Laboratories and equipment builders need a bench vacuum pump that backs turbomolecular pumps and leak detectors and pumps down load locks. They want an oil-sealed, single-stage rotary vane pump with its own electric motor. It runs all day, sometimes on damp air, and pumps no corrosive gas. If the power fails, oil must not be drawn into the vacuum system. Users change worn vanes and shaft seals themselves, with the pump and motor still in place.

The maker builds small pumps and has a machine shop. It will pay for tools that the yearly volume repays, but it has no fitters to scrape or match parts at the bench.

| Need | Target or limit |
|---|---|
| Yearly volume | 3,000 |
| Swept volume at 50 Hz | at least 18 m³/h |
| Lowest pressure | 0.05 mbar |
| Water vapour carried | 0.2 kg/h |
| Inlet and exhaust | KF25, facing up |
| Exhaust line | up to 0.4 bar gauge |
| Fixing | M8 screws, four holes on 260 x 150 mm |
| Space | 620 x 220 x 300 mm high |
| Mass with oil | 40 kg, lifted by one hook |
| Supply | 200 V single phase, 50 or 60 Hz, 10 A fuse |
| Room | 13 to 40 °C |
| Electrical parts | IP44 |
| Works cost | 900 euros, motor included |

---

**What 18 m³/h asks of one turn**

A four-pole motor turns at about 1,440 rpm on 50 Hz, so 18 m³/h needs 208 cm³ a turn. I choose an 80 mm bore, a 66 mm rotor set 7 mm off centre, and a length of 90 mm. With both vanes level, the large room is 3,070 mm² of bore, less 1,711 for half the rotor and 45 for the vanes. That leaves 1,314 mm². Times 90 mm and two rooms a turn, it gives 236.5 cm³, or 20.4 m³/h.

Compressing that flow to atmosphere takes at most about 250 W, near a third of an atmosphere at the inlet. Against 0.4 bar in the exhaust line that becomes 350 W, and 420 W at 60 Hz. Cold oil and friction come on top, so I take a 750 W motor. At 1,440 rpm that is 5 N m.

**Direct drive in one line**

A belt-driven pump at 500 rpm would run more quietly, but 18 m³/h then needs 600 cm³ a turn. In the same proportions its barrel grows from 102 to 139 mm wide. Beside a 152 mm motor that makes 291 mm, and the brief allows 220. Above the motor it leaves no height for base and ports.

So the oil box, housing and motor stand in line. A motor built onto the pump's shaft would save the coupling, but it would be a special. The 900 euro aim favours a catalogue motor with an IEC 80 B14 flange, and a jaw coupling rated at 17 N m.

**A cartridge that comes out backwards**

Boring the pump chamber straight into the housing saves joints, but then the whole pump must be stripped for a seal. I make the stator and two end plates a cartridge, held to the housing by four M8 x 150 bolts and covered by the oil box. Four screws free the box and four bolts the cartridge. The 40 mm coupling hub passes the housing's 44 mm bore, so the motor stays put.

The cartridge is cast iron and the rotor C45 steel, which expand nearly alike. An aluminium stator 50 °C warmer would grow about 0.05 mm more than the rotor over 90 mm, on a total end gap of 0.08 mm. The castings around the cartridge are aluminium, for mass.

**Sealing without hand fitting**

The rotor passes the top of the bore at 0.04 mm, and oil fills that line. Nobody will adjust it, so dowels set it: their holes are held within 0.02 mm of position from the bore.

The phenolic laminate vanes are 30 mm high and slide 14 mm, so 16 mm always stays in the slot. Two springs reach through the rotor from vane to vane. The distance across the bore changes by little over 1 mm a turn, so their force stays nearly even: 12 mm of compression at 1.9 N/mm is 23 N each. I estimate that gas pushes a vane back with 38 N at 0.5 bar exhaust pressure. The pair gives 46 N.

**Oil that flows only while the shaft turns**

A blade in the shaft's tail pumps about 1.9 litres a minute. This feeds the bushes and, through a 0.8 mm jet, the rotor and vanes; a relief ball returns the surplus to the box. On its way the oil lifts a sprung ball. The spring presses with 1.35 N on a 3 mm seat, so it opens at 1.9 bar. At standstill, vacuum and a 0.4 bar exhaust line together pull with 1.4 bar, and the ball stays shut. A rear shaft seal closes the way along the shaft.

**Exhaust, mist and damp air**

Gas leaves by two 10 mm ports under a 0.2 mm steel reed, which oil covers. A stainless hood stands over the reed with its walls in the oil, so nearly all the gas must rise through a mesh pad. The pad rests on a tray 23 mm above the deck, and the highest oil mark is at 20 mm.

Against condensation, a hand-set valve lets air into the room under compression. With an estimated 1 m³/h of air and oil at 70 °C, the pump should take vapour at 21 mbar. At 0.0155 kg/m³ and 20.4 m³/h that is about 0.3 kg/h.

**Keeping it cool**

A 126 mm fan on the motor's shaft draws air in through the adaptor. Side panels lead it along the housing to twelve fins on each side of the oil box, which add about 0.12 m² to the walls.

**Electrics on top**

The switch box stands on the motor's terminal pedestal. Side by side, the 55 and 45 mm capacitors would fill 100 of its 115 mm inside width and block either the switch or the terminals, so both hang outside on steel brackets. That adds length and width, but the capacitors stay within the space.

There they can be knocked, and a blow could bare live parts. So each has a guard of 2 mm steel, zinc plated and not painted, so that its screws earth it to the motor's frame. One is clamped under the switch box's rear feet and reaches under and behind the run capacitor, whose ends lie within the box's width. The other stands on a 50 mm spacer on a spare tapped boss of the motor, and covers the start capacitor's side and ends. It stops 202 mm over the floor, because the leads bow out above it. Those leads, the run capacitor's ends and leads, and both capacitors' tops stay open to knocks. The brackets stand on plastic without an earth, so a broken capacitor could make them live. They need an earth wire before release, which isn't in the model yet.

**How the pieces are made**

At 3,000 a year, die casting pays for the oil box, adaptor and base, with walls near 4 mm, draft, and slides for the box's fins. The housing has thick sections with vacuum passages drilled through them, where trapped gas would leak. It is gravity die cast, with feeders and machining stock.

Stator and plates are sand cast, stress relieved, bored and ground; each set of dowel holes is cut in one set-up. The rotor is turned, slotted, hardened at the seals and ground. Vanes, oil pump blade and oil pump body are milled. Flanges, spindle, bushes, the ballast valve's seat and the guard's spacer are turned. The inlet is stainless, and the exhaust flange is anodised aluminium to save cost.

Panels, knob, filler plug, fan, switch box and lid are moulded, with draft and thin walls. Reed, stop, hood, tray, oil pump cover, bezel, lifting plate, brackets and guards are laser cut and bent where needed, with holes clear of the bends. Gaskets are die cut, springs coiled, and the sight glass is cut from sheet.

**What is bought**

The motor, coupling, shaft seals, O-rings, capacitors, switch, glands, mesh pad, filters, balls, dowels, rubber feet and fasteners are catalogue items.

**Order of assembly**

1. Press the bushes into the plates, then drill and bore them. Fit ball valves, dowels, reed and stop.
2. Load vanes and springs into the rotor. Close the cartridge and fit the seals over a sleeve.
3. Add oil pump, tray, pad, hood and the pump's coupling hub.
4. Screw the base to the housing and bolt the cartridge on.
5. Join motor, adaptor, fan and motor hub, offer them up to the coupling's spider, and add the lifting plate.
6. Fit oil box, ports, ballast valve and panels.
7. Fix the run capacitor to the switch box, lay its guard on the motor and screw the box down over it. Add the start capacitor and its guard, wire the box, fill with 1.1 litres of oil, and test.

**Check against the brief**

| Target | Verdict |
|---|---|
| 18 m³/h | met, 20.4 swept |
| 0.05 mbar | to be tested; I expect 0.03 |
| Vapour 0.2 kg/h | to be tested; estimate 0.3, but about 0.2 against 0.4 bar, so the ballast's air flow has to be worked out |
| KF25, facing up | met at both ports |
| Exhaust at 0.4 bar | to be tested; the box joint carries 880 N, or 220 N a screw |
| Fixing 260 x 150 mm | met, four 9 mm holes; the oil box's and the motor's fins overhang all four, so the screws need hexagon heads and a spanner |
| Space | met by the rigid parts, about 558 x 207 x 260 mm with the capacitors' guards; the start capacitor's leads bow into the 13 mm of width left, and their room is still to be measured; missed by the mains lead, which needs about 30 mm beyond its gland to bend where at most 16 are left, so it still needs an elbow gland |
| Mass 40 kg | met, about 33 kg with oil |
| One hook | to be tested, for how level it hangs |
| 200 V, 10 A | running met at 6 A rated; starting to be tested; 60 Hz not shown, the motor's maker must confirm its power and current there |
| 13 to 40 °C | to be tested, with cold starts and all-day runs |
| IP44 | to be tested |
| No oil drawn back | missed for long stops, as the inlet has no valve; short stops to be tested |
| Vanes and seals changed in place | met by the cartridge |
| 900 euros | not costed; served by the catalogue motor, die castings and aluminium exhaust flange; quotes and shop hours must be added up before release |

Two weak spots stay open. The shaft's 0.02 mm radial play and the position errors of bore and plates can use up the whole 0.04 mm sealing gap, and the rotor would rub. The gap or these tolerances must change before release, and the first batch needs gauging. The reed beats twice a turn, and its life is untested; its stress at the stop has to be worked out first.

**Oil after a long power cut, and capacitors still partly open**

There is no valve in the inlet, so the line must be vented or shut off for long stops. After a power failure nobody may be there to do it, so the housing needs an inlet valve that oil pressure holds open and a spring shuts when the shaft stops; its room and the pumping speed it costs have to be worked out.

The guards leave both capacitors' tops and leads and the run capacitor's ends open, and a blow there could still bare live parts. These need cover too, with room for the leads.

Neither change is in the model that follows yet, and both hold up its release.

design.py (build123d, millimetres) builds the pieces and their assembly, and ends with product, the parts list, where each made piece names the folder of its shop programs. Its other words: bodies: what moves as one, the first standing still; joins: how the copies of a body hold; joints: a tree, each at 0 in the pose drawn; after: joints that move first; holds_by: the pair that keeps a setting, or hand, or load; stops: copies that meet at the end of a range; followers: pushed along until they touch; springs: their two ends; cables: drawn only; order: each copy with the way it comes from, and how far; show: about six seconds of the product at work; along: threaded on before the wire is fixed; pushed: stays until it is moved on; limbs: a latch, tab or flap that bends as part of its piece; carries: the load of its use; yearly: how many are made in a year; spec: the ratings, loads, sizes and flows of such a product; harnesses: wires and cables with their ends, holds and runs, cut to length; fills: oil, gas, sand, potting or vacuum in a vessel, not drawn; tolerances: datums, sizes and fits that matter, by piece. Part 1 of 3:

FILE: design.py
"""Single-stage oil-sealed rotary vane vacuum pump: 236 cm3 a turn, 20.4 m3/h at 1440 rpm."""
import math
from collections import namedtuple

from build123d import *


# Pieces on the shaft's line have their origin on it, z along it and y upward.
AXIS = 110  # shaft over the floor
BODY_W, WAIST_W, WAIST_H, CORNER_R, TOP = 150, 132, 160.5, 10, 116
DRAFT, DIE_WALL, DIE_STOCK, CAST_STOCK, PLASTIC = 1.5, 4, 0.5, 2, 2.5
EDGE_BREAK, INSIDE_R = 0.3, PLASTIC / 2  # on cut edges that a hand meets; between moulded walls

BASE_L, BASE_W, BASE_UNDER, BASE_TOP = 280, 170, 3, 18
BASE_EAR, BASE_EAR_TOP, BASE_SEAT, BASE_DRAFT = (28, 22), 8, 12, 5
MOUNT_HOLES = [(x, y) for x in (-130, 130) for y in (-75, 75)]
BASE_SCREWS = [(x, y) for x in (-28, 0) for y in (-24, 24)]
PADS = [(x, y) for x in (-90, 90) for y in (-64, 64)]
BASE_RIBS, MOUNT_BOSS, MOUNT_GAP = (-70, -48, 20, 45, 70), 17, 0.5  # bolted down, the pads give until the bosses bear
BOTTOM = BASE_TOP - AXIS

JOINT_X, HOUSING_L, HOUSING_WALL, CHEEK_L = -52, 70, 12, 46
PORT_Y, INLET_Z, BALLAST_Z, INLET_WELL_D, INLET_WELL = 36, 25, 32, 46, 6
REBATE, REBATE_DEPTH = BODY_W / 2 - CORNER_R, 4
PLAQUES, PLAQUE, PLAQUE_DEPTH = [(-32, TOP, 60), (8, TOP, 60)], (18, 11, 2.5), 1
PANEL_SCREW, PANEL_SEAT, PANEL_T, PANEL_GAP = (0, 8, HOUSING_L / 2), 64, 2, 0.3

BOX_L, BOX_W, BOX_BOTTOM, BOX_EAR_L, TRAY_DEPTH, BOX_DRAFT = 166, 117, -89, 16, 11, 0.5
ROOM, ROOM_Y, ROOM_R, ROOM_DRAFT = (110, 187), 8, 5, 0.75
BOX_RING_OUT = 2.5  # the joint's O-ring lies this far round the room, in a groove of the housing
BOX_SCREWS = [(x, y) for y in (104, -83) for x in (-65.5, 65.5)]
FINS, FIN_TOP, FIN_PITCH, FIN_ROOT, FIN_TIP, LOW_FIN_L = 12, 90, 14.7, 5.2, 3.6, 120
OUTLET, FILLER = (-30, TOP, 136), (30, TOP, 136)
DRAIN, SIGHT_Y, SIGHT_PAD = (34, -75), 50, 5
WINDOW, GLASS, GLASS_T, BEZEL_T = (60, 16), (72, 28), 4, 2.5
GLASS_SEAL_T, GLASS_SEAL_W, GLASS_SEAL_GAP = 1.5, 3, 1.2  # 60 Shore A; one gasket seals the glass, a second keeps the bezel off it
GLASS_SEAT = GLASS_T + 2 * GLASS_SEAL_GAP
BEZEL_SCREWS = [(x, SIGHT_Y + y) for x in (-20, 20) for y in (-20, 20)]

ADAPTOR_L, ADAPTOR_PAD, AIR_EYE = 24, 5, 108
AIR_RIB, AIR_RIB_R, AIR_RIB_H, AIR_RIB_PITCH = (15, 4), 63, 4, 17
UPPER_BOLTS, LOWER_BOLTS = [(-45, 104), (45, 104)], [(-45, -80), (45, -80)]
ADAPTOR_DOWELS, SMALL_DOWEL, LOWER_SEAT, MOTOR_SEAT = [(0, 108), (0, -84)], (5, 16), 15, 22
DOWEL_SLOT = (6, SMALL_DOWEL[0])  # in adaptor and oil pump body, along the dowels' line: the second dowel only keeps them from turning
LIFT_T, LIFT_EYE, LIFT_EYE_D, HOSE_BRACKET_T = 6, (0, 131), 22, 2

# Motor flange and shaft: IEC 80 B14.
MOTOR_FLANGE, MOTOR_SPIGOT, MOTOR_PCD, MOTOR_SHAFT, MOTOR_SHAFT_L = 120, 80, 100, 19, 40
MOTOR_SCREWS = [tuple(p.position)[:2] for p in PolarLocations(MOTOR_PCD / 2, 4, 45)]
FRAME_D, FRAME_W, FRAME_R, FRAME_FROM, FRAME_TO, MOTOR_FIN_PITCH = 130, 152, 60, 26, 146, 11.5
COWL_FROM, COWL_STEP, COWL_TO, COWL_D = 140, 178, 212, 150
PEDESTAL, PEDESTAL_TOP, PEDESTAL_Z, WELL, WELL_DEPTH = (96, 79), 83, 69.5, (60, 58), 13
STEADY_X = 55  # the frame's second seat for the switch box, from the pedestal's middle
WELL_SEAL_T, WELL_SEAL_GAP = 3, 2  # closed-cell EPDM
RATING_PLATE, RATING_Z = (48, 72), 90.5
HUB_D, HUB_L, HUB_SCREW, JAW_L, JAW_PLAY, PUMP_SHAFT = 40, 25, 16, 16, 2, 16  # jaw coupling 19
END_PLAY, HUB_ROOM = 1, 2  # the spider floats between the hubs, and the pump's hub can be set back
FAN_D, FAN_BLADES, FAN_HUB_L, FAN_CUP = 126, 10, 15, 12

BORE, ROTOR_D, STATOR_L = 80, 66, 90
OFFSET, GAP = (BORE - ROTOR_D) / 2, 0.04
CARTRIDGE_R, DECK, FRONT_T, REAR_T = 51, 50, 22, 23
SPIGOT_D, SPIGOT_L, SEAL_D, SEAL_L = 44, 11, 35, 6  # shaft seals 20 x 35 x 6
JOURNAL, BUSH_D, BUSH_L, BUSH_SUNK, BUSH_GRIP = 20, 25, 15, 0.5, 0.05
SEAL_FLOOR = BUSH_L + 2 * BUSH_SUNK  # from a plate's inner face
CLIP_Z, CLIP_D, CLIP_T = SEAL_FLOOR + 2 * SEAL_L, 37, 1.5  # DIN 472 35 x 1.5
VANE_T, VANE_H, VANE_TIP, SLOT_FLOOR, SLOT_CUTTER, SLOT_FLAT = 7, 30, 3, 2, 100, 34
SPRING_Z, ROOT_VENTS, SPRING_POCKET, GUIDE_PIN = (30, 60), (40, 50), 10, (2.5, 36)
VANE_END_GAP = 0.1  # the laminate grows 0.07 more than the stator when hot
VENT_W, VENT_DEPTH, VENT_LAND = 10, 1, 8.5  # a groove in the leading flank lets oil out from under the vane once the inlet has shut
KEY, KEY_DEPTH = (20, 5), 3  # DIN 6885 A 5 x 5 x 20
KEY_TOPS = (PUMP_SHAFT / 2 - KEY_DEPTH + KEY[1], MOTOR_SHAFT / 2 + 2.5)
TIE_BOLTS = [(-15, 40), (38, 33), (-35, -42), (35, -42)]
DOWELS, DOWEL_D, DOWEL_L = [(-43, 15), (43, 15)], 8, 20  # a puller reaches their ends through the plates
DOWEL_POSITION = 0.02  # the cartridge's dowels set the rotor's sealing gap
SUCTION, SUCTION_D, SUCTION_L = (-PORT_Y, 31), 16, 36
BALLAST_PORT, CHECK_POCKET, CHECK_SEAT_D, CHECK_SEAT_L, CHECK_SEAT_DEPTH, CHECK_GRIP = (PORT_Y, -OFFSET), 14, 8, 4, 4.5, 0.02
EXHAUST_X, EXHAUST_REACH, REED_SCREW, REED_CLAMP = 20, 32, 6, 13
REED, REED_T, STOP_T, REED_LIFT, LOCK_T = (82, 16), 0.2, 1.5, 5, 0.5
BAFFLE_W, BAFFLE_L, BAFFLE_H, BAFFLE_T, BAFFLE_FOOT = 34, 87, 37, 1, 14  # a hood over the reed
BAFFLE_HOLES = [(25, y) for y in (-30, 30)]
TRAY_H, TRAY_PLAY, MESH_T, MESH_WINDOW, MESH_PITCH = 23, 0.3, 14, (20, 22), 26  # the pad lies over the highest oil
OIL_PUMP, OIL_PUMP_T, OIL_PUMP_R, OIL_COVER_T = (70, 50), 13, 8, 3.8  # the cover is ground from 4 mm plate
OIL_BORE, OIL_OFFSET, BLADE = 23, 1.45, (4, 22.94, 8)
OIL_BORES = [(x, -OIL_OFFSET) for x in (-0.11, 0.11)]  # bored twice, so that the blade spans it at every angle
OIL_PUMP_SCREWS, OIL_PUMP_DOWELS = [(-20, 18), (20, -18)], [(-27, -10), (27, -10)]
PICKUP, OIL_PORT_W, STRAINER_D = (-23, 4.5), 8, 14  # the ports lie above the shaft's middle: one tip is always on the land
FEED_X, RELIEF_X, GALLERY_Y, GALLERY_W, VALVE_SEAT = 14, 28, 17, 4, 26
JET, JET_D, OILWAY = (FEED_X, 25), 0.8, (3, 1)  # meters oil along a groove to the rotor's face and the vanes
OIL_MAIN, OIL_Z = (0, 37.5), 10  # from the feed valve to both bushes, by drillings this far inside the plates
OILWAYS = [((0, 0), JET), (OIL_MAIN, (FEED_X, OIL_MAIN[1]))]
OIL_PORTS = [PICKUP, (RELIEF_X - 2, PICKUP[1])]
GALLERY = [(RELIEF_X - 4, PICKUP[1]), (RELIEF_X, GALLERY_Y), (FEED_X, GALLERY_Y)]
BALL_D, SEAT_D, BALL_RISE, BALL_NEST, VALVE_PLUG_L, PLUG_RING_T = 5, 3, 2, 1.5, 9, 1

G34, G14, G18 = 26.44, 13.16, 9.73  # pipe threads G3/4, G1/4 and G1/8
THREADS = {4: (0.7, 3.3), 5: (0.8, 4.2), 6: (1, 5), 8: (1.25, 6.8), 18: (1, 17), G18: (0.907, 8.8), G14: (1.337, 11.8), G34: (1.814, 24.5)}  # pitch, core
KF_D, KF_RIM, KF_RECESS, KF_DEPTH, KF_NECK, KF_ANGLE = 40, 3, 26.2, 2.5, 28, 15  # KF25 flange
PORT_BORE, PORT_MOUTH, STUB_L, RELIEF_D, RELIEF_L, RING_SEAT, RING_DEPTH = 19, 20, 13, 23.6, 4, 32, 1.5
RING_LAND = 1.2  # a collar under each flange's seat centres its O-ring, and backs it against the vacuum
INLET_H, INLET_BODY_D, INLET_BODY_H, SCREEN_DEPTH = 27, 35, 16, 27
INLET_KEY = 17  # the inlet is screwed in with a hexagon key
OUTLET_H, OUTLET_D, OUTLET_AF, OUTLET_HEX_H = 29, 38, 34, 15
FILLER_D, FILLER_T, FILLER_GRIP = 38, 3, (27, 4.5)
KNOB_D, KNOB_H, KNOB_LIFT, KNOB_FLUTES, KNURL_D = 45, 24, 2, 12, 10
LAND_D, LAND_DEPTH, LAND_TOP, SPINDLE_M, SPINDLE_THREAD, BALLAST_SEAT = 20, 12, 6, 18, (-15, -24), 44
SPINDLE_GROOVE, SPINDLE_STEM, SEAT_RING, NEEDLE = (16.9, -10, -7), 10, (8, 3), (9.3, 9.8, 7)  # the tapered needle meters the air
COLLAR_D, COLLAR_FACE, COLLAR_TOP = 16, 0.8 * SEAT_RING[1] - BALLAST_SEAT, 5 - BALLAST_SEAT
BALLAST_LIFT, STOP_SCREW, STOP_SEAT = 6, (5, 16), 58  # after six turns the collar meets the stop screw's tip

SWITCH_BOX, SWITCH_BOX_H, SWITCH_BOX_X, SWITCH_BOX_R = (186, 120), 50, 167, 7
LID_H, LID_CROWN, LID_SEAT, LID_LIP = 15, 700, 2.5, 2.5
LID_SCREWS = [(x, y) for x in (-86.5, 86.5) for y in (-53.5, 53.5)]
SWITCH_CUT = (22.2, 30.2)
Gland = namedtuple("Gland", "thread across high nut cable")
MAINS_GLAND, LEAD_GLAND, GLAND_THREAD_L, GLAND_NUT_T = Gland(16, 19, 23, 22, 8), Gland(12, 15, 21, 18, 5.6), 7, 5
BRACKET_T, BRACKET_W, BRACKET_HOLES = 3, 34, [(16, 0), (68, 0)]
Capacitor = namedtuple("Capacitor", "d length reach drop")
RUN_CAP, START_CAP = Capacitor(55, 96, 34.5, 2), Capacitor(45, 84, 28, 19)
GUARD_T = WELL_SEAL_GAP  # the run capacitor's guard fills the gap between switch box and motor
RUN_GUARD = [(-9, GUARD_T / 2), (92, GUARD_T / 2), (104, -11), (156.5, -11), (156.5, 45)]  # from the steady screws, under the capacitor and up behind it
START_GUARD, START_GUARD_H, START_GUARD_RISE = [(45, -30), (45, GUARD_T / 2), (-62, GUARD_T / 2), (-62, -30)], 50, 15  # its top stays under the leads
SPARE_BOSS, GUARD_SPACER = (64, 52, 71), (9, 6.4, 50)  # the spacer passes the motor's top fin

Spring = namedtuple("Spring", "wire outer coils free fitted")
VANE_SPRING = Spring(0.7, 4.2, 30, 52, BORE - 2 * (VANE_H - SPRING_POCKET))  # 23 N each; with 0.5 bar at the outlet the gas pushes a vane back with 38 N
OIL_SPRING = Spring(0.4, 4.8, 10, 18, VALVE_SEAT - VALVE_PLUG_L - BALL_RISE - BALL_NEST)  # opens at 1.9 bar, more than vacuum and outlet pressure together
RELIEF_SPRING = Spring(0.5, 5, 12, 17.5, OIL_SPRING.fitted)  # opens at 3.3 bar
CHECK_SPRING = Spring(0.3, 4.6, 12, 12.5, CHECK_POCKET - BALL_RISE - BALL_NEST)  # opens at 0.2 bar

# Stations along the shaft.
FRONT_X, ADAPTOR_X = JOINT_X - FRONT_T, JOINT_X + HOUSING_L
STATOR_X = FRONT_X - STATOR_L
REAR_X = STATOR_X - REAR_T
MOTOR_X = ADAPTOR_X + ADAPTOR_L + ADAPTOR_PAD
SHAFT_END = MOTOR_X - MOTOR_SHAFT_L - JAW_L - END_PLAY - STATOR_X
SHOULDER, TAIL_END = SHAFT_END - HUB_L - HUB_ROOM, 0.15 - REAR_T - OIL_PUMP_T
TAIL_SLOT = 0.5 + BLADE[2] - REAR_T - OIL_PUMP_T  # its floor stays clear of the blade
WELL_X = MOTOR_X + PEDESTAL_Z - SWITCH_BOX_X
WELL_SCREWS, STEADY_SCREWS = [(x, y) for x in (-30, 30) for y in (-39, 39)], [(STEADY_X, y) for y in (-35, 35)]
FLOOR_SCREWS, FLOOR_BOSS, SLEEVE_D, SLEEVE_L = WELL_SCREWS + STEADY_SCREWS, 12, 8, 10  # metal sleeves take the screws' preload
SPRUE_D = 5  # under the box's middle; its stub is cut off level with the bosses, 5 mm over the motor
TIE_MOUNT, TIE_MOUNT_H = (8, -18, PLASTIC), 4.5
TABS, TAB_PITCH, EARTH = {"supply": (18, -14), "run": (18, 14), "start": (0, 14)}, 10, (-20, 14)

UP = (Align.CENTER, Align.CENTER, Align.MIN)
DOWN = (Align.CENTER, Align.CENTER, Align.MAX)
WAYS = {"+X": (1, 0, 0), "-X": (-1, 0, 0), "+Y": (0, 1, 0), "-Y": (0, -1, 0), "+Z": (0, 0, 1), "-Z": (0, 0, -1)}
DRILL_POINT, LEAD_IN = 140, 30


def tan(degrees):
    return math.tan(math.radians(degrees))


def side(way, level):
    """The plane at that coordinate, looking that way."""
    return Plane(Vector(WAYS["+" + way[1]]) * level, x_dir=WAYS["+Y" if way[1] == "X" else "+X"], z_dir=WAYS[way])


def on(plane, points):
    """Points of a piece as they fall on a plane."""
    return [tuple(plane.to_local_coords(Vector(p)))[:2] for p in points]


def box_wall(way, along, z):
    """A place on the outside of the switch box's drafted wall."""
    out = Vector(WAYS[way])
    across = Vector(0, 0, 1).cross(out)
    half = SWITCH_BOX[way[1] == "Y"] / 2 - (SWITCH_BOX_H - z) * tan(DRAFT)
    return Plane(out * half + across * along + (0, 0, z), x_dir=across, z_dir=out - (0, 0, tan(DRAFT))).location


SWITCH_AT, GLAND_AT = box_wall("-Y", 67, 26), box_wall("-Y", -68, 19)
BRACKETS_AT = [box_wall("+X", -48, 22), box_wall("+Y", 2, 20)]
LEAD_GLANDS_AT = [box_wall("+Y", -66, 22), box_wall("+Y", -38, 22)]

# Machined faces with their holes. Kinds: drill, flat (flat floor), ream, bore (a hole that is there), tap, lead (a chamfer for a seal), groove (for an O-ring, by its middle).
Holes = namedtuple("Holes", "kind d depth at")
Machined = namedtuple("Machined", "way level holes")
CENTRE, GROOVE_W = [(0, 0)], 3
INLET, BALLAST = (-PORT_Y, TOP, INLET_Z), (PORT_Y, TOP, BALLAST_Z)
BALLAST_AIR, FILTER_SEAT, FILTER_THREAD = (PORT_Y, TOP - BALLAST_SEAT + 6), CHEEK_L - 1, 4.5
BALLAST_STOP = (STOP_SEAT, TOP + COLLAR_TOP + BALLAST_LIFT + STOP_SCREW[0] / 2, BALLAST_Z)
PORT_CORES = [(INLET, 22, SCREEN_DEPTH - 2), (INLET, 16, TOP - SUCTION[1] + 5), (BALLAST, 14, BALLAST_SEAT - 2)]
FACE_RINGS = {"Spigot ring": (48, (0, 0)), "Suction ring": (19, SUCTION), "Check ring": (10, BALLAST_PORT)}
OIL_VALVES = [(x, DECK, REAR_T - OIL_Z) for x in (FEED_X, RELIEF_X)]
FRONT_FEED, REAR_FEED = (0, DECK, OIL_Z), (0, DECK, REAR_T - OIL_Z)
REED_SCREWS = [(EXHAUST_X, DECK, STATOR_L / 2 + s * REED_SCREW) for s in (-1, 1)]
BAFFLE_SCREWS = [(EXHAUST_X + x, DECK, STATOR_L / 2 + z) for x, z in BAFFLE_HOLES]
DOWEL_HOLES = Holes("ream", SMALL_DOWEL[0], SMALL_DOWEL[1] / 2 + 0.5, ADAPTOR_DOWELS)

# Cuts in the wall of a bore. Two scallops lead the last oil from the sealing line back to the exhaust ports; the third keeps the inlet open longer
Undercut = namedtuple("Undercut", "d at z width")
SCALLOP_D, SCALLOP_DEPTH, SCALLOP_W = 32, 2, 20
SCALLOPS = [Undercut(SCALLOP_D, Vector(0, (BORE - SCALLOP_D) / 2 + SCALLOP_DEPTH).rotate(Axis.Z, angle) - (0, OFFSET), z, SCALLOP_W)
            for angle, z in ((-20, 10), (-20, 60), (54, 60))]
CLIP_GROOVE = Undercut(CLIP_D, Vector(), CLIP_Z, CLIP_T + 0.1)

STOP_HOLES = [Holes("flat", 10, BODY_W / 2 - STOP_SEAT, [BALLAST_STOP]), Holes("tap", STOP_SCREW[0], 33, [BALLAST_STOP])]
HOUSING_FACES = [
    Machined("+Z", HOUSING_L, [
        Holes("tap", 8, 21, UPPER_BOLTS + LOWER_BOLTS), DOWEL_HOLES,
        Holes("flat", 16, HOUSING_L - FILTER_SEAT, [BALLAST_AIR]), Holes("tap", G18, 33, [BALLAST_AIR])]),
    Machined("-Z", 0, [
        Holes("ream", SPIGOT_D, HOUSING_WALL + 3, CENTRE), Holes("tap", 8, 18, TIE_BOLTS), Holes("tap", 8, 22, BOX_SCREWS),
        Holes("drill", SUCTION_D, INLET_Z, [SUCTION]), Holes("drill", SEAT_D, BALLAST_Z - 3, [BALLAST_PORT]),
        *[Holes("groove", bore + 2, RING_DEPTH, [at]) for bore, at in FACE_RINGS.values()]]),
    Machined("-Y", BOTTOM, [Holes("tap", 8, 24, [(y, 0, x - JOINT_X) for x, y in BASE_SCREWS])]),
    Machined("+Y", TOP, [
        Holes("flat", INLET_WELL_D, INLET_WELL, [INLET]), Holes("flat", RING_SEAT, INLET_WELL + RING_DEPTH, [INLET]),
        Holes("flat", THREADS[G34][1], SCREEN_DEPTH, [INLET]), Holes("flat", THREADS[SPINDLE_M][1], BALLAST_SEAT, [BALLAST]),
        Holes("ream", LAND_D, LAND_DEPTH, [BALLAST]), Holes("lead", LAND_D, 1, [BALLAST]),
        Holes("drill", 18, TOP - SUCTION[1] + 9, [INLET]), Holes("drill", 10, TOP - BALLAST_PORT[1] + 2, [BALLAST]),
        Holes("tap", G34, 22, [INLET]), Holes("tap", SPINDLE_M, 26.5, [BALLAST])]),
    *[Machined(way, s * BODY_W / 2, [Holes("flat", 16, BODY_W / 2 - PANEL_SEAT, [PANEL_SCREW]), Holes("tap", 5, 21, [PANEL_SCREW]), *more])
      for way, s, more in (("+X", 1, STOP_HOLES), ("-X", -1, []))]]
BOX_FACES = [
    Machined("-Z", 0, [Holes("drill", 9, BOX_EAR_L + 1, BOX_SCREWS)]),
    Machined("+Z", BOX_L + SIGHT_PAD, [Holes("tap", 4, 7.5, BEZEL_SCREWS), Holes("tap", G14, 13, [DRAIN])]),
    Machined("+Y", TOP, [Holes("flat", RING_SEAT, RING_DEPTH, [OUTLET, FILLER]), Holes("tap", G34, 21, [OUTLET, FILLER])])]
ADAPTOR_FACES = [
    Machined("-Z", 0, [
        Holes("ream", MOTOR_SPIGOT, ADAPTOR_L + ADAPTOR_PAD + 1, CENTRE), DOWEL_HOLES._replace(at=ADAPTOR_DOWELS[:1]),
        Holes("drill", 9, ADAPTOR_L + 1, UPPER_BOLTS + LOWER_BOLTS), Holes("drill", 6.6, ADAPTOR_L + ADAPTOR_PAD + 1, MOTOR_SCREWS)]),
    Machined("+Z", ADAPTOR_L + ADAPTOR_PAD, [])]
STATOR_ENDS = [Holes("ream", DOWEL_D, DOWEL_L / 2, DOWELS), Holes("drill", 9, STATOR_L / 2 + 1, TIE_BOLTS),
               Holes("drill", 5, STATOR_L / 2 + 1, [(0, OIL_MAIN[1] + 1.5)])]
STATOR_FACES = [
    Machined("+Z", STATOR_L, [Holes("ream", BORE, STATOR_L + 1, [(0, -OFFSET)]), *STATOR_ENDS]),
    Machined("-Z", 0, STATOR_ENDS),
    Machined("+Y", DECK, [
        Holes("drill", 10, 28, [(EXHAUST_X, 0, STATOR_L / 2 + s * EXHAUST_REACH) for s in (-1, 1)]),
        Holes("tap", 4, 10.5, REED_SCREWS + BAFFLE_SCREWS)])]
FRONT_FACES = [
    Machined("-Z", 0, [Holes("drill", SEAT_D, OIL_Z, [BALLAST_PORT, OIL_MAIN])]),
    Machined("+Z", FRONT_T + SPIGOT_L, [
        Holes("ream", SEAL_D, FRONT_T + SPIGOT_L - SEAL_FLOOR, CENTRE), Holes("ream", BUSH_D, FRONT_T + SPIGOT_L + 1, CENTRE),
        Holes("lead", SEAL_D, 1, CENTRE), Holes("ream", DOWEL_D, FRONT_T + SPIGOT_L + 0.3, DOWELS),
        Holes("drill", 9, FRONT_T + SPIGOT_L + 0.5, TIE_BOLTS), Holes("flat", SUCTION_D, FRONT_T + SPIGOT_L + 0.5, [SUCTION]),
        Holes("flat", 6.5, SPIGOT_L + CHECK_SEAT_DEPTH + CHECK_POCKET, [BALLAST_PORT]), Holes("ream", CHECK_SEAT_D, SPIGOT_L + CHECK_SEAT_DEPTH, [BALLAST_PORT])]),
    Machined("+Y", DECK, [Holes("tap", 8, VALVE_PLUG_L + 1.5, [FRONT_FEED]), Holes("drill", 4, DECK - JOURNAL / 2, [FRONT_FEED])])]
REAR_FACES = [
    Machined("+Z", REAR_T, [Holes("drill", SEAT_D, OIL_Z, OILWAYS[1]), Holes("drill", JET_D, OIL_Z - 2.5, [JET])]),
    Machined("-Z", 0, [
        Holes("ream", SEAL_D, REAR_T - SEAL_FLOOR, CENTRE), Holes("ream", BUSH_D, REAR_T + 1, CENTRE), Holes("lead", SEAL_D, 1, CENTRE),
        Holes("ream", DOWEL_D, REAR_T + 0.3, DOWELS), DOWEL_HOLES._replace(at=OIL_PUMP_DOWELS), Holes("drill", 9, REAR_T + 0.5, TIE_BOLTS),
        Holes("tap", 5, 10.5, OIL_PUMP_SCREWS), Holes("drill", SEAT_D, REAR_T - OIL_Z + 2, GALLERY[1:]),
        Holes("drill", SEAT_D, REAR_T - OIL_Z, [(RELIEF_X, 30)])]),  # surplus oil returns to the box
    Machined("+Y", DECK, [
        Holes("flat", THREADS[8][1], VALVE_SEAT, [*OIL_VALVES, REAR_FEED]), Holes("drill", SEAT_D, DECK - GALLERY_Y + 2, OIL_VALVES),
        Holes("drill", 4, DECK - JOURNAL / 2, [REAR_FEED]), Holes("tap", 8, VALVE_PLUG_L + 1.5, [*OIL_VALVES, REAR_FEED])])]
BUSH_FACES = [  # cut once it is pressed into its plate
    Machined("+Y", DECK, [Holes("drill", 4, DECK - JOURNAL / 2 + 1, [(0, 0, OIL_Z - BUSH_SUNK)])]),
    Machined("-Z", -BUSH_SUNK, [Holes("bore", JOURNAL, SEAL_FLOOR, CENTRE)])]
OIL_PUMP_FACES = [
    Machined("-Z", -OIL_PUMP_T, [
        Holes("ream", OIL_BORE, BLADE[2], OIL_BORES), Holes("ream", JOURNAL + 2 * GAP, OIL_PUMP_T + 0.5, CENTRE),
        Holes("ream", SMALL_DOWEL[0], OIL_PUMP_T + 0.3, OIL_PUMP_DOWELS[:1]), Holes("drill", 5.5, OIL_PUMP_T + 0.5, OIL_PUMP_SCREWS),
        Holes("drill", SEAT_D, OIL_PUMP_T + 0.5, GALLERY[1:])]),
    Machined("+Z", 0, [])]
OIL_COVER_FACES = [Machined("+Z", OIL_COVER_T, [Holes("bore", STRAINER_D, OIL_COVER_T + 0.5, [PICKUP])])]
KNOB_FACES = [Machined("-Z", 0, [Holes("ream", KNURL_D - 0.1, KNOB_H - PLASTIC, CENTRE)])]  # pressed on the spindle's knurl
ROTOR_FACES = [Machined("+Y", ROTOR_D / 2, [Holes("drill", 5, ROTOR_D / 2 + SLOT_FLOOR + 1, [(0, 0, z) for z in SPRING_Z + ROOT_VENTS])])]
VANE_FACES = [Machined("-Y", -VANE_H, [Holes("flat", 4.5, SPRING_POCKET, [(0, 0, z) for z in SPRING_Z])])]


def core_hole(holes, face):
    """The drilling that goes before a tap or reamer, unless the face has one of that size."""
    if holes.kind == "ream" and holes.d <= 8:
        return [holes._replace(kind="drill", d=holes.d - 0.2, depth=holes.depth + 1)]
    if holes.kind == "tap" and all(other.d != THREADS[holes.d][1] for other in face.holes):
        pitch, core = THREADS[holes.d]
        return [holes._replace(kind="drill", d=core, depth=holes.depth + 3 * pitch)]
    return []


def machine(faces):
    """Faces the piece that is being built, and cuts each face's holes."""
    for face in faces:
        plane = side(face.way, face.level)
        with Locations(plane):
            Box(600, 600, 50, align=UP, mode=Mode.SUBTRACT)
            for kind, d, depth, at in [h for holes in face.holes for h in core_hole(holes, face) + [holes]]:
                inner, outer = ((d - GROOVE_W) / 2, (d + GROOVE_W) / 2) if kind == "groove" else (0, d / 2)
                point = outer / tan(DRILL_POINT / 2) * (kind == "drill")
                hole = turned((inner, 0), (inner, -depth - point), (outer, -depth), (outer + depth * tan(LEAD_IN) * (kind == "lead"), 0))
                with Locations(*on(plane, at)):
                    add(hole, mode=Mode.SUBTRACT)


def undercut(*cuts):
    for cut in cuts:
        with Locations(cut.at + (0, 0, cut.z)):
            Cylinder(cut.d / 2, cut.width, align=UP, mode=Mode.SUBTRACT)


def channels(z, runs, width, height):
    """Round-ended channels, each between two points."""
    with BuildPart() as cuts:
        with BuildSketch(Plane.XY.offset(z)):
            for a, b in runs:
                SlotCenterPoint((Vector(a) + Vector(b)) / 2, b, width)
        extrude(amount=height)
    return cuts.part


def turned(*profile):
    """A profile of (radius, z), turned about z."""
    return Solid.revolve(Face(Wire.make_polygon([(r, 0, z) for r, z in profile])), 360, Axis.Z)


def tube(outer, inner, length):
    return turned((inner / 2, 0), (outer / 2, 0), (outer / 2, length), (inner / 2, length))


def pad(plane, at, size, height, radius=0, taper=DRAFT):
    """Drafted bosses (size: a diameter) or blocks with round corners (size: two sides) that stand on a plane."""
    with BuildPart() as pads:
        with BuildSketch(plane):
            with Locations(*on(plane, at)):
                RectangleRounded(*size, radius) if radius else Circle(size / 2)
        extrude(amount=height, taper=taper)
    return pads.part


def corners(sketch):
    """The vertices of a sketch at which its outline kinks."""
    def kinks(vertex):
        a, b = [edge % end for edge in sketch.edges() for end in (0, 1) if (edge @ end - Vector(vertex)).length < 1e-4]
        return a.cross(b).length > 0.1
    return sketch.vertices().filter_by(kinks)


def hexagon(across, z, height):
    with BuildPart() as prism:
        with BuildSketch(Plane.XY.offset(z)):
            RegularPolygon(across / 2, 6, major_radius=False)
        extrude(amount=height)
    return prism.part


def strip(path, t, width):
    """Sheet bent along a middle line of (x, z), with an inner radius of one thickness."""
    with BuildPart() as sheet:
        with BuildSketch(Plane.XZ):
            with BuildLine():
                FilletPolyline(*path, radius=1.5 * t)
            trace(line_width=t)
        extrude(amount=width / 2, both=True)
    return sheet.part


def body_outline(inset=0, width=BODY_W):
    """The pump's section, which the adaptor and the oil box's ears share."""
    with BuildSketch() as outline:
        with Locations((0, TOP - inset)):
            Rectangle(width - 2 * inset, TOP - BOTTOM - 0.5 - 2 * inset, align=(Align.CENTER, Align.MAX))
        fillet(outline.vertices().group_by(Axis.Y)[-1], CORNER_R - inset)
        fillet(outline.vertices().group_by(Axis.Y)[0], 3)
    return outline.sketch


def flange_outline():
    """Waisted between the ears, where the fan's air leaves the panels for the fins."""
    with BuildSketch() as outline:
        add(body_outline(width=BODY_W - 0.4))
        with Locations((0, FIN_TOP - WAIST_H / 2)), GridLocations(WAIST_W + 40, 1, 2, 1):
            Rectangle(40, WAIST_H, mode=Mode.SUBTRACT)
    return outline.sketch


def box_ring_path():
    return Pos(0, ROOM_Y) * Face.make_rect(*[v - 2 * ROOM_R for v in ROOM]).outer_wire().offset_2d(ROOM_R + BOX_RING_OUT)


# Castings

def make_baseplate():
    under, ceiling = side("+Z", BASE_UNDER), BASE_TOP - DIE_WALL
    with BuildPart() as base:
        add(pad(under, CENTRE, (BASE_L, BASE_W), BASE_TOP - BASE_UNDER, 10, BASE_DRAFT))
        fillet(base.edges().group_by(Axis.Z)[-1], 2)
        ears = [p.position for p in GridLocations(BASE_L, BASE_W, 2, 2)]
        add(pad(side("-Z", BASE_TOP), ears, [2 * v + 2 for v in BASE_EAR], BASE_TOP - BASE_EAR_TOP, 7, BASE_DRAFT), mode=Mode.SUBTRACT)
        with BuildSketch(under) as cells:  # ribbed underside
            Rectangle(BASE_L - 2 * DIE_WALL, BASE_W - 2 * DIE_WALL)
            with Locations(*ears):
                Rectangle(*[2 * (v + DIE_WALL) for v in BASE_EAR], mode=Mode.SUBTRACT)
            with Locations(*[(x, 0) for x in BASE_RIBS]):
                Rectangle(2.5, BASE_W, mode=Mode.SUBTRACT)
            Rectangle(BASE_L, 2.5, mode=Mode.SUBTRACT)
            fillet(cells.vertices(), 4)
        extrude(amount=ceiling - BASE_UNDER, taper=BASE_DRAFT, mode=Mode.SUBTRACT)
        fillet(base.edges().filter_by_position(Axis.Z, ceiling - 0.01, ceiling + 0.01), 1.5)
        add(pad(side("-Z", ceiling), PADS, 28, ceiling - BASE_SEAT, taper=20))
        add(pad(side("-Z", ceiling), BASE_SCREWS, 18, ceiling - BASE_SEAT, taper=20))
        for d, taper, mode in ((MOUNT_BOSS, BASE_DRAFT, Mode.ADD), (9, -BASE_DRAFT, Mode.SUBTRACT)):
            add(pad(side("-Z", BASE_UNDER), MOUNT_HOLES, d, BASE_UNDER - MOUNT_GAP, taper=taper), mode=mode)
        for level, holes in ((BASE_UNDER, MOUNT_HOLES), (BASE_SEAT, BASE_SCREWS)):
            add(pad(side("+Z", level), holes, 9, BASE_TOP - level, taper=-3), mode=Mode.SUBTRACT)
    return base.part


def housing_casting():
    back, long = side("+Z", -CAST_STOCK), HOUSING_L + 2 * CAST_STOCK
    ear_w, middle = BODY_W - 2 * (PANEL_T + PANEL_GAP), (TOP + BOTTOM) / 2
    with BuildPart() as housing:  # behind the panels
        add(pad(back, [(0, middle)], (WAIST_W, 190), CHEEK_L + CAST_STOCK, 4))
        with BuildSketch(side("-Z", CHEEK_L)) as room:  # for the coupling, between the cheeks and the port columns
            with Locations((0, -middle)):
                Rectangle(WAIST_W - 20, 176)
            with Locations((-PORT_Y - 6, -SUCTION[1] + 16)):
                Rectangle(44, 100, align=(Align.CENTER, Align.MAX), mode=Mode.SUBTRACT)
            with Locations((PORT_Y, -BALLAST_PORT[1] + 10)):
                Rectangle(24, 130, align=(Align.CENTER, Align.MAX), mode=Mode.SUBTRACT)
            with Locations((STOP_SEAT, -BALLAST_STOP[1] + 9)):
                Rectangle(24, 40, align=(Align.CENTER, Align.MAX), mode=Mode.SUBTRACT)
            for x, y in [TIE_BOLTS[0], *TIE_BOLTS[2:], (PORT_Y, PANEL_SCREW[1])]:
                with Locations((x + math.copysign(12, x), -y)):
                    SlotOverall(42, 18, mode=Mode.SUBTRACT)
            fillet(corners(room), 3.4)
        extrude(amount=CHEEK_L - HOUSING_WALL, taper=DRAFT, mode=Mode.SUBTRACT)
        fillet(housing.edges().filter_by_position(Axis.Z, HOUSING_WALL - 0.01, HOUSING_WALL + 0.01), 2)
        add(pad(back, [(0, TOP - PANEL_T - PANEL_GAP - 10)], (ear_w, 20), long, CORNER_R - PANEL_T - PANEL_GAP))  # upper ears
        add(pad(back, [(0, TOP - 6)], (2 * REBATE + 5, 19), long, 3))  # deck
        add(pad(back, [(0, BOTTOM + 9)], (ear_w, 25), long, 4))  # foot
        for at, d, depth in PORT_CORES:
            add(pad(side("-Y", TOP + 5), [at], d, depth + 5, taper=1), mode=Mode.SUBTRACT)
    return housing.part


def make_housing():
    with BuildPart() as housing:
        add(housing_casting())
        machine(HOUSING_FACES)
        with BuildSketch():
            trace(box_ring_path().edges(), GROOVE_W)
        extrude(amount=RING_DEPTH, dir=WAYS["+Z"], mode=Mode.SUBTRACT)
        with Locations((0, TOP, HOUSING_L / 2)), GridLocations(2 * REBATE + 20, 1, 2, 1):  # rebates for the panels' lips
            Box(20, 2 * REBATE_DEPTH, HOUSING_L, mode=Mode.SUBTRACT)
        add(pad(side("-Y", TOP), PLAQUES, PLAQUE[:2], PLAQUE_DEPTH, PLAQUE[2], 0), mode=Mode.SUBTRACT)  # sunk fields for the ports' symbols
    return housing.part


def box_fin(start, end):
    root, wall, tip = BOX_W / 2 - 3, BOX_W / 2 - 0.2, BODY_W / 2 - 0.2
    with BuildPart() as fin:
        with BuildSketch() as section:
            Polygon((root, -FIN_ROOT), (wall, -FIN_ROOT), (wall, -FIN_ROOT / 2), (tip, -FIN_TIP / 2), (tip, 0), (root, 0), align=None)
            mirror(about=Plane.XZ)
            fillet(section.vertices().filter_by(lambda v: v.X > root and abs(v.Y) < FIN_ROOT - 1), 1.5)
        extrude(amount=BOX_L)
        with BuildSketch(Plane.XZ) as plan:
            Polygon((root, start), (tip + 0.5, start + 3), (tip + 0.5, end - 2), (root, end), align=None)
            fillet(plan.vertices().group_by(Axis.X)[-1], 6)
        extrude(amount=FIN_PITCH, both=True, mode=Mode.INTERSECT)
    return fin.part.rotate(Axis((wall, 0, 0), (0, 1, 0)), -BOX_DRAFT)


def oil_room():
    return pad(side("+Z", -DIE_STOCK), [(0, ROOM_Y)], ROOM, BOX_L - DIE_WALL + DIE_STOCK, ROOM_R, ROOM_DRAFT)


def oil_box_casting():
    joint, end, top = side("+Z", -DIE_STOCK), side("+Z", BOX_L), side("-Y", TOP + DIE_STOCK)
    with BuildPart(mode=Mode.PRIVATE) as flange:
        with BuildSketch(joint):
            add(flange_outline())
        extrude(amount=BOX_EAR_L + DIE_STOCK)
        with BuildSketch(Plane.XZ.offset(-FIN_TOP)):  # thinner between the ears
            Polygon((-80, 3), (0, 17), (80, 3), (80, 20), (-80, 20), align=None)
        extrude(amount=WAIST_H, mode=Mode.SUBTRACT)
    long_fin = box_fin(2, BOX_L - 2)
    fins = [Pos(0, FIN_TOP - k * FIN_PITCH) * (long_fin if k < FINS - 1 else box_fin(2, LOW_FIN_L)) for k in range(FINS)]
    with BuildPart() as box:
        add(pad(joint, [(0, (TOP + BOX_BOTTOM) / 2 - 0.1)], (BOX_W, TOP - BOX_BOTTOM), BOX_L + DIE_STOCK, 5, BOX_DRAFT))
        fillet(box.edges().group_by(Axis.Z)[-1], 2)
        add([flange.part, *fins, *[fin.mirror(Plane.YZ) for fin in fins]])
        tray = pad(top, [(0, 0, (BOX_L + BOX_EAR_L - 3) / 2)], (BOX_W - 12, BOX_L - BOX_EAR_L - 4), TRAY_DEPTH + DIE_STOCK, 6, 8)
        add(tray.fillet(2, tray.edges().group_by(Axis.Y)[0]), mode=Mode.SUBTRACT)
        add(pad(side("+Y", TOP - TRAY_DEPTH - 1), [OUTLET, FILLER], 40.5, TRAY_DEPTH + 1 + DIE_STOCK, taper=4))
        for way, s in (("+X", 1), ("-X", -1)):  # clamping lugs
            wall = side(way, s * (BOX_W / 2 - 5))
            add(pad(wall, [(0, BOX_BOTTOM + 13, 145)], (20, 34), 6.5, 4, 8))
            add(pad(wall, [(0, BOX_BOTTOM + 6, 138)], 17, 7.5, taper=8))
        add(pad(end, [(0, SIGHT_Y)], (GLASS[1] + 10, GLASS[0] + 10), SIGHT_PAD + DIE_STOCK, 18, 5))
        add(pad(end, BEZEL_SCREWS, 11, SIGHT_PAD + DIE_STOCK, taper=5))
        add(pad(end, [DRAIN], 21, SIGHT_PAD + DIE_STOCK, taper=5))
        room = oil_room()
        add(room.fillet(2, room.edges().group_by(Axis.Z)[-1]), mode=Mode.SUBTRACT)
        add(pad(side("-Z", BOX_L - DIE_WALL), BEZEL_SCREWS, 10, 4, taper=10))
        add(pad(side("-Z", BOX_L + SIGHT_PAD + DIE_STOCK), [(0, SIGHT_Y)], GLASS[::-1], GLASS_SEAT, 13.9, 5), mode=Mode.SUBTRACT)
        add(pad(top, [OUTLET, FILLER], 23.9, 20, taper=1.5), mode=Mode.SUBTRACT)  # cored ports
        add(pad(joint, BOX_SCREWS, 8.4, BOX_EAR_L - 2, taper=2), mode=Mode.SUBTRACT)
        add(pad(joint, [(x, TOP - 6.5) for x in (-40, 0, 40)], (36, 6), BOX_EAR_L - 4, 2, 3), mode=Mode.SUBTRACT)  # pockets keep the rim's wall even
        add(pad(joint, [(x, y - math.copysign(8.5, y)) for x, y in BOX_SCREWS], (11, 4.2), BOX_EAR_L - 4, 1.8, 3), mode=Mode.SUBTRACT)
        for places, d in ((BEZEL_SCREWS, 2.8), ([DRAIN], 11)):  # leads for the drills
            add(pad(side("-Z", BOX_L + SIGHT_PAD + DIE_STOCK), places, d, 7.5, taper=2), mode=Mode.SUBTRACT)
    return box.part


def make_oil_box():
    with BuildPart() as box:
        add(oil_box_casting())
        machine(BOX_FACES)
        for size, depth in (([v + 1 for v in GLASS], GLASS_SEAT), (WINDOW, SIGHT_PAD + DIE_WALL + 1)):
            with BuildSketch(Plane.XY.offset(BOX_L + SIGHT_PAD)), Locations((0, SIGHT_Y)):
                SlotOverall(*size, rotation=90)
            extrude(amount=-depth, mode=Mode.SUBTRACT)
    return box.part


def motor_adaptor_casting():
    joint, high = side("+Z", -DIE_STOCK), ADAPTOR_L - DIE_WALL + DIE_STOCK
    lug = pad(side("+Z", ADAPTOR_L - DIE_WALL), [(MOTOR_PCD / 2 + 2, 0)], (29, 24), DIE_WALL + ADAPTOR_PAD + DIE_STOCK, 4, 3)
    rib = pad(side("+Z", ADAPTOR_L), [(AIR_RIB_R, 0)], AIR_RIB, AIR_RIB_H, 1.5, 5)
    with BuildPart() as adaptor:
        with BuildSketch(joint):
            add(body_outline(0.2))
        extrude(amount=ADAPTOR_L + DIE_STOCK, taper=1)
        fillet(adaptor.edges().group_by(Axis.Z)[-1], 2)
        with BuildSketch(joint) as room:
            add(body_outline(DIE_WALL - 1))
            for places, width in ((UPPER_BOLTS, 15), (LOWER_BOLTS, 19), (ADAPTOR_DOWELS, 10)):
                with Locations(*[(x, y + math.copysign(8, y)) for x, y in places]):
                    SlotCenterToCenter(16, width, rotation=90, mode=Mode.SUBTRACT)
            fillet(corners(room), 3)
        extrude(amount=high, taper=2.5, mode=Mode.SUBTRACT)
        fillet(adaptor.edges().filter_by_position(Axis.Z, high - 0.6, high - 0.4), 1.5)
        add(pad(side("-Z", ADAPTOR_L), CENTRE, AIR_EYE, DIE_WALL, taper=5), mode=Mode.SUBTRACT)
        with PolarLocations(0, 4, 45):  # the motor stands on four lugs; air comes in between them, past ribs
            add([lug, *[rib.rotate(Axis.Z, 45 + k * AIR_RIB_PITCH) for k in (-1, 0, 1)]])
        add(pad(joint, ADAPTOR_DOWELS, 4.4, 9, taper=3), mode=Mode.SUBTRACT)
        add(pad(side("-Z", ADAPTOR_L), ADAPTOR_DOWELS, 6.5, 11, taper=3), mode=Mode.SUBTRACT)
        add(pad(joint, UPPER_BOLTS, 8.4, high, taper=2), mode=Mode.SUBTRACT)
        add(pad(joint, LOWER_BOLTS, 8.4, LOWER_SEAT - 2, taper=2.5), mode=Mode.SUBTRACT)
        add(pad(side("-Z", ADAPTOR_L), LOWER_BOLTS, 15, ADAPTOR_L - LOWER_SEAT, taper=3), mode=Mode.SUBTRACT)
        add(pad(side("+Z", ADAPTOR_L - DIE_WALL), MOTOR_SCREWS, 13, MOTOR_SEAT - ADAPTOR_L + DIE_WALL, taper=10), mode=Mode.SUBTRACT)
    return adaptor.part


def make_motor_adaptor():
    with BuildPart() as adaptor:
        add(motor_adaptor_casting())
        machine(ADAPTOR_FACES)
        with BuildSketch(), Locations(ADAPTOR_DOWELS[1]):
            SlotOverall(*DOWEL_SLOT, rotation=90)
        extrude(amount=DOWEL_HOLES.depth, mode=Mode.SUBTRACT)
    return adaptor.part


# Pump cartridge

def cartridge_casting(length):
    """The outline that the stator and its plates share, drafted both ways from the middle."""
    with BuildPart() as blank:
        with BuildSketch(Plane.XY.offset(length / 2)) as outline:
            with Locations((0, -OFFSET)):
                Circle(CARTRIDGE_R)
                Rectangle(2 * CARTRIDGE_R, DECK + OFFSET + CAST_STOCK + 1, align=(Align.CENTER, Align.MIN))
            with Locations(*TIE_BOLTS[2:]):
                Circle(10)
            fillet(corners(outline), 4)
        extrude(amount=length / 2 + CAST_STOCK, taper=1.2)
        mirror(about=Plane.XY.offset(length / 2))
    return blank.part


def make_stator():
    with BuildPart() as stator:
        add(cartridge_casting(STATOR_L))
        machine(STATOR_FACES)
        undercut(*SCALLOPS)
        with BuildSketch(Plane.XY.offset(STATOR_L)):  # suction port
            SlotCenterPoint((SUCTION[0] / 2, (SUCTION[1] - OFFSET) / 2), SUCTION, SUCTION_D)
        extrude(amount=-SUCTION_L, mode=Mode.SUBTRACT)
    return stator.part


def front_plate_casting():
    with BuildPart() as plate:
        add(cartridge_casting(FRONT_T))
        add(pad(side("+Z", FRONT_T + CAST_STOCK), CENTRE, SPIGOT_D + 3 * CAST_STOCK, SPIGOT_L, taper=5))
    return plate.part


def make_front_plate():
    with BuildPart() as plate:
        add(front_plate_casting())
        with Locations((0, 0, FRONT_T)):
            add(tube(BODY_W + 20, SPIGOT_D - GAP, 2 * SPIGOT_L), mode=Mode.SUBTRACT)
        machine(FRONT_FACES)
        undercut(CLIP_GROOVE)
    return plate.part


def make_rear_plate():
    with BuildPart() as plate:
        add(cartridge_casting(REAR_T))
        machine(REAR_FACES)
        add(channels(REAR_T - OILWAY[1], OILWAYS, *OILWAY), mode=Mode.SUBTRACT)
    return plate.part


def make_bush():
    with BuildPart() as bush:
        add(tube(BUSH_D + BUSH_GRIP, JOURNAL, BUSH_L))
        chamfer(bush.edges().filter_by(GeomType.CIRCLE).group_by(Axis.Z)[-1], 0.5)
        machine(BUSH_FACES)
    return bush.part


def make_check_seat():
    """Pressed into the front plate, it shuts the ballast's ball and spring in."""
    with BuildPart() as seat:
        add(tube(CHECK_SEAT_D + CHECK_GRIP, SEAT_D, CHECK_SEAT_L))
        chamfer(seat.edges().group_by(Axis.Z)[-1].sort_by(SortBy.LENGTH)[-1], 0.3)
    return seat.part


def rotor_profile(stock=0):
    """(radius, z) from the tail to the driven end, with stock on what is ground."""
    body, journal, seat = ROTOR_D / 2 - GAP + stock, (JOURNAL - GAP) / 2 + stock, PUMP_SHAFT / 2 + stock
    a, b = GAP - stock, STATOR_L - GAP + stock
    return [(journal, TAIL_END), (journal, a), (body, a), (body, b), (journal, b), (journal, SHOULDER - 3 - 3 * stock),
            (journal - 1 - stock, SHOULDER), (seat, SHOULDER), (seat, SHAFT_END - 1 - stock), (seat - 1 - stock, SHAFT_END)]


def make_rotor():
    with BuildPart() as rotor:
        add(turned((0, TAIL_END), *rotor_profile(), (0, SHAFT_END)))
        with BuildSketch(Plane.YZ), Locations((0, STATOR_L / 2)):  # vane slots; their floors rise to clear the journals
            with GridLocations(SLOT_CUTTER + 2 * SLOT_FLOOR, 1, 2, 1):
                SlotCenterToCenter(SLOT_FLAT, SLOT_CUTTER, rotation=90)
        extrude(amount=VANE_T / 2, both=True, mode=Mode.SUBTRACT)
        machine(ROTOR_FACES)
        with BuildSketch(Plane.XZ.offset(-PUMP_SHAFT / 2)), Locations((0, SHAFT_END - HUB_L / 2)):
            SlotOverall(*KEY, rotation=90)
        extrude(amount=KEY_DEPTH, mode=Mode.SUBTRACT)
        with Locations((0, 0, TAIL_SLOT)):  # drives the oil pump's blade
            Box(BLADE[0], 2 * JOURNAL, OIL_PUMP_T, align=DOWN, mode=Mode.SUBTRACT)
    return rotor.part


def vane_outline():
    """(y, z): the tip lies at y = 0, and the inner corners are cut away for the slot's rising floor."""
    a, b = VANE_END_GAP, STATOR_L - VANE_END_GAP
    return [(0, a), (0, b), (9 - VANE_H, b), (-VANE_H, b - 22), (-VANE_H, a + 22), (9 - VANE_H, a)]


def make_vane():
    with BuildPart() as vane:
        with BuildSketch(Plane.YZ):
            Polygon(*vane_outline(), align=None)
        extrude(amount=VANE_T / 2 - GAP, both=True)
        fillet(vane.edges().filter_by(Axis.Z).group_by(Axis.Y)[-1], VANE_TIP)
        with BuildSketch(Plane.YZ.offset(GAP - VANE_T / 2)), Locations((-VANE_H, STATOR_L / 2)):
            SlotOverall(2 * (VANE_H - VENT_LAND), VENT_W)
        extrude(amount=VENT_DEPTH, mode=Mode.SUBTRACT)
        machine(VANE_FACES)
    return vane.part


def make_oil_pump_body():
    with BuildPart() as body:
        add(pad(side("-Z", 0), CENTRE, OIL_PUMP, OIL_PUMP_T, OIL_PUMP_R, 0))
        for path, width in ((OIL_PORTS, OIL_PORT_W), (GALLERY, GALLERY_W)):
            add(channels(-OIL_PUMP_T, zip(path, path[1:]), width, GALLERY_W), mode=Mode.SUBTRACT)
        machine(OIL_PUMP_FACES)
        with BuildSketch(), Locations(OIL_PUMP_DOWELS[1]):
            SlotOverall(*DOWEL_SLOT)
        extrude(amount=-OIL_PUMP_T, mode=Mode.SUBTRACT)
    return body.part


def oil_pump_cover_blank():
    with BuildPart() as cover:
        with BuildSketch():
            RectangleRounded(*OIL_PUMP, OIL_PUMP_R)
            for places, d in ((OIL_PUMP_SCREWS, 5.5), ([PICKUP], STRAINER_D - 0.5)):
                with Locations(*places):
                    Circle(d / 2, mode=Mode.SUBTRACT)
        extrude(amount=OIL_COVER_T)
    return cover.part


def make_oil_pump_cover():
    with BuildPart() as cover:
        add(oil_pump_cover_blank())
        machine(OIL_COVER_FACES)
    return cover.part


def make_oil_pump_vane():
    with BuildPart() as blade:
        with BuildSketch():
            SlotOverall(BLADE[1], BLADE[0] - 2 * GAP, rotation=90)
        extrude(amount=BLADE[2] - 2 * GAP)
    return blade.part


def make_exhaust_reed():
    with BuildPart() as reed:
        with BuildSketch():
            RectangleRounded(*REED, 5)
            with GridLocations(2 * REED_SCREW, 1, 2, 1):
                Circle(4.5 / 2, mode=Mode.SUBTRACT)
        extrude(amount=REED_T)
    return reed.part


STOP_TIP = STOP_T / 2 + (REED[0] / 2 - REED_CLAMP) * tan(REED_LIFT)
STOP_PATH = [(-REED[0] / 2, STOP_TIP), (-REED_CLAMP, STOP_T / 2), (REED_CLAMP, STOP_T / 2), (REED[0] / 2, STOP_TIP)]


def make_reed_stop():
    with BuildPart() as stop:
        add(strip(STOP_PATH, STOP_T, REED[1]))
        with GridLocations(2 * REED_SCREW, 1, 2, 1):
            Hole(4.5 / 2)
    return stop.part


def trough(width, height):
    return [(-width / 2, height), (-width / 2, BAFFLE_T / 2), (width / 2, BAFFLE_T / 2), (width / 2, height)]


BAFFLE_SIDES = [*trough(BAFFLE_W, BAFFLE_H)[:-1], *[(BAFFLE_W / 2 + x, BAFFLE_H - BAFFLE_T / 2) for x in (0, BAFFLE_FOOT)]]
BAFFLE_ENDS, TRAY_PATH = trough(BAFFLE_L, BAFFLE_H), trough(BAFFLE_W - 2 * (BAFFLE_T + TRAY_PLAY), TRAY_H)


def mesh_windows():
    return pad(Plane.XY, [(0, k * MESH_PITCH) for k in (-1, 0, 1)], MESH_WINDOW, BAFFLE_T, 3, 0)


def make_baffle():
    """Roof down. Its four walls stand in the oil, so the exhaust leaves through the pad and the roof; oil levels out by the corners."""
    with BuildPart() as baffle:
        add(strip(BAFFLE_SIDES, BAFFLE_T, BAFFLE_L - 3 * BAFFLE_T))
        add(strip(BAFFLE_ENDS, BAFFLE_T, BAFFLE_W - 3 * BAFFLE_T), rotation=(0, 0, 90))
        add(mesh_windows(), mode=Mode.SUBTRACT)
        with Locations(*BAFFLE_HOLES):
            Hole(4.5 / 2)
    return baffle.part


def make_mesh_tray():
    """Top down. It stands astride the reed inside the baffle, and presses the pad to the roof."""
    with BuildPart() as tray:
        add(strip(TRAY_PATH, BAFFLE_T, BAFFLE_L - BAFFLE_T - 2 * TRAY_PLAY))
        add(mesh_windows(), mode=Mode.SUBTRACT)
    return tray.part


def make_spring(spring):
    with BuildPart() as coil:
        add(tube(spring.outer, spring.outer - 2 * spring.wire, spring.fitted))
    return coil.part


# Ports, ballast valve and oil box fittings

def stub_profile():
    return [(G34 / 2 - 1.3, -STUB_L), (G34 / 2, 1.3 - STUB_L)]

def kf_fitting(height, body_d, body_h, bore=PORT_BORE):
    """A KF25 flange on a G3/4 stub; the body's seat lies at z = 0."""
    body, rim, recess, c = body_d / 2, KF_D / 2, KF_RECESS / 2, EDGE_BREAK
    back, floor = height - KF_RIM, height - KF_DEPTH
    return turned(
        (bore / 2, -STUB_L), *stub_profile(), (G34 / 2, -RELIEF_L), (RELIEF_D / 2, -RELIEF_L),
        (RELIEF_D / 2, -RING_LAND), (G34 / 2, -RING_LAND), (G34 / 2, 0),
        (body - c, 0), (body, c), (body, body_h - c), (body - c, body_h), (KF_NECK / 2, body_h), (KF_NECK / 2, back - (rim - KF_NECK / 2) * tan(KF_ANGLE)),
        (rim - c, back - c * tan(KF_ANGLE)), (rim, back + c), (rim, height - c), (rim - c, height),
        (recess + c, height), (recess, height - c), (recess, floor), (PORT_MOUTH / 2, floor), (bore / 2, floor - (PORT_MOUTH - bore) / 2))


def make_inlet_flange():
    with BuildPart() as flange:
        add(kf_fitting(INLET_H, INLET_BODY_D, INLET_BODY_H, INLET_KEY))
        add(hexagon(INLET_KEY + 0.1, -STUB_L, STUB_L + INLET_H), mode=Mode.SUBTRACT)
    return flange.part


def make_outlet_flange():
    with BuildPart() as flats:
        add(hexagon(OUTLET_AF, 0, OUTLET_HEX_H))
        chamfer(flats.edges().filter_by(Plane.XY), EDGE_BREAK)
    with BuildPart() as flange:
        add(kf_fitting(OUTLET_H, OUTLET_D, OUTLET_HEX_H))
        add(tube(KF_D, PORT_BORE, OUTLET_HEX_H) - flats.part, mode=Mode.SUBTRACT)
    return flange.part


def make_filler_plug():
    with BuildPart() as plug:
        add(pad(Plane.XY, CENTRE, FILLER_D, FILLER_T + 1, taper=1))
        add(pad(side("-Z", FILLER_T + 1), CENTRE, FILLER_D - 6, 1, taper=30), mode=Mode.SUBTRACT)
        add(pad(side("+Z", FILLER_T), CENTRE, FILLER_GRIP, 10.5, 1.8, 3))
        fillet(plug.edges().group_by(Axis.Z)[-1], 1)
        Cylinder(G34 / 2, STUB_L, align=DOWN)
        add(pad(side("+Z", -STUB_L), CENTRE, 20, STUB_L), mode=Mode.SUBTRACT)
    return plug.part
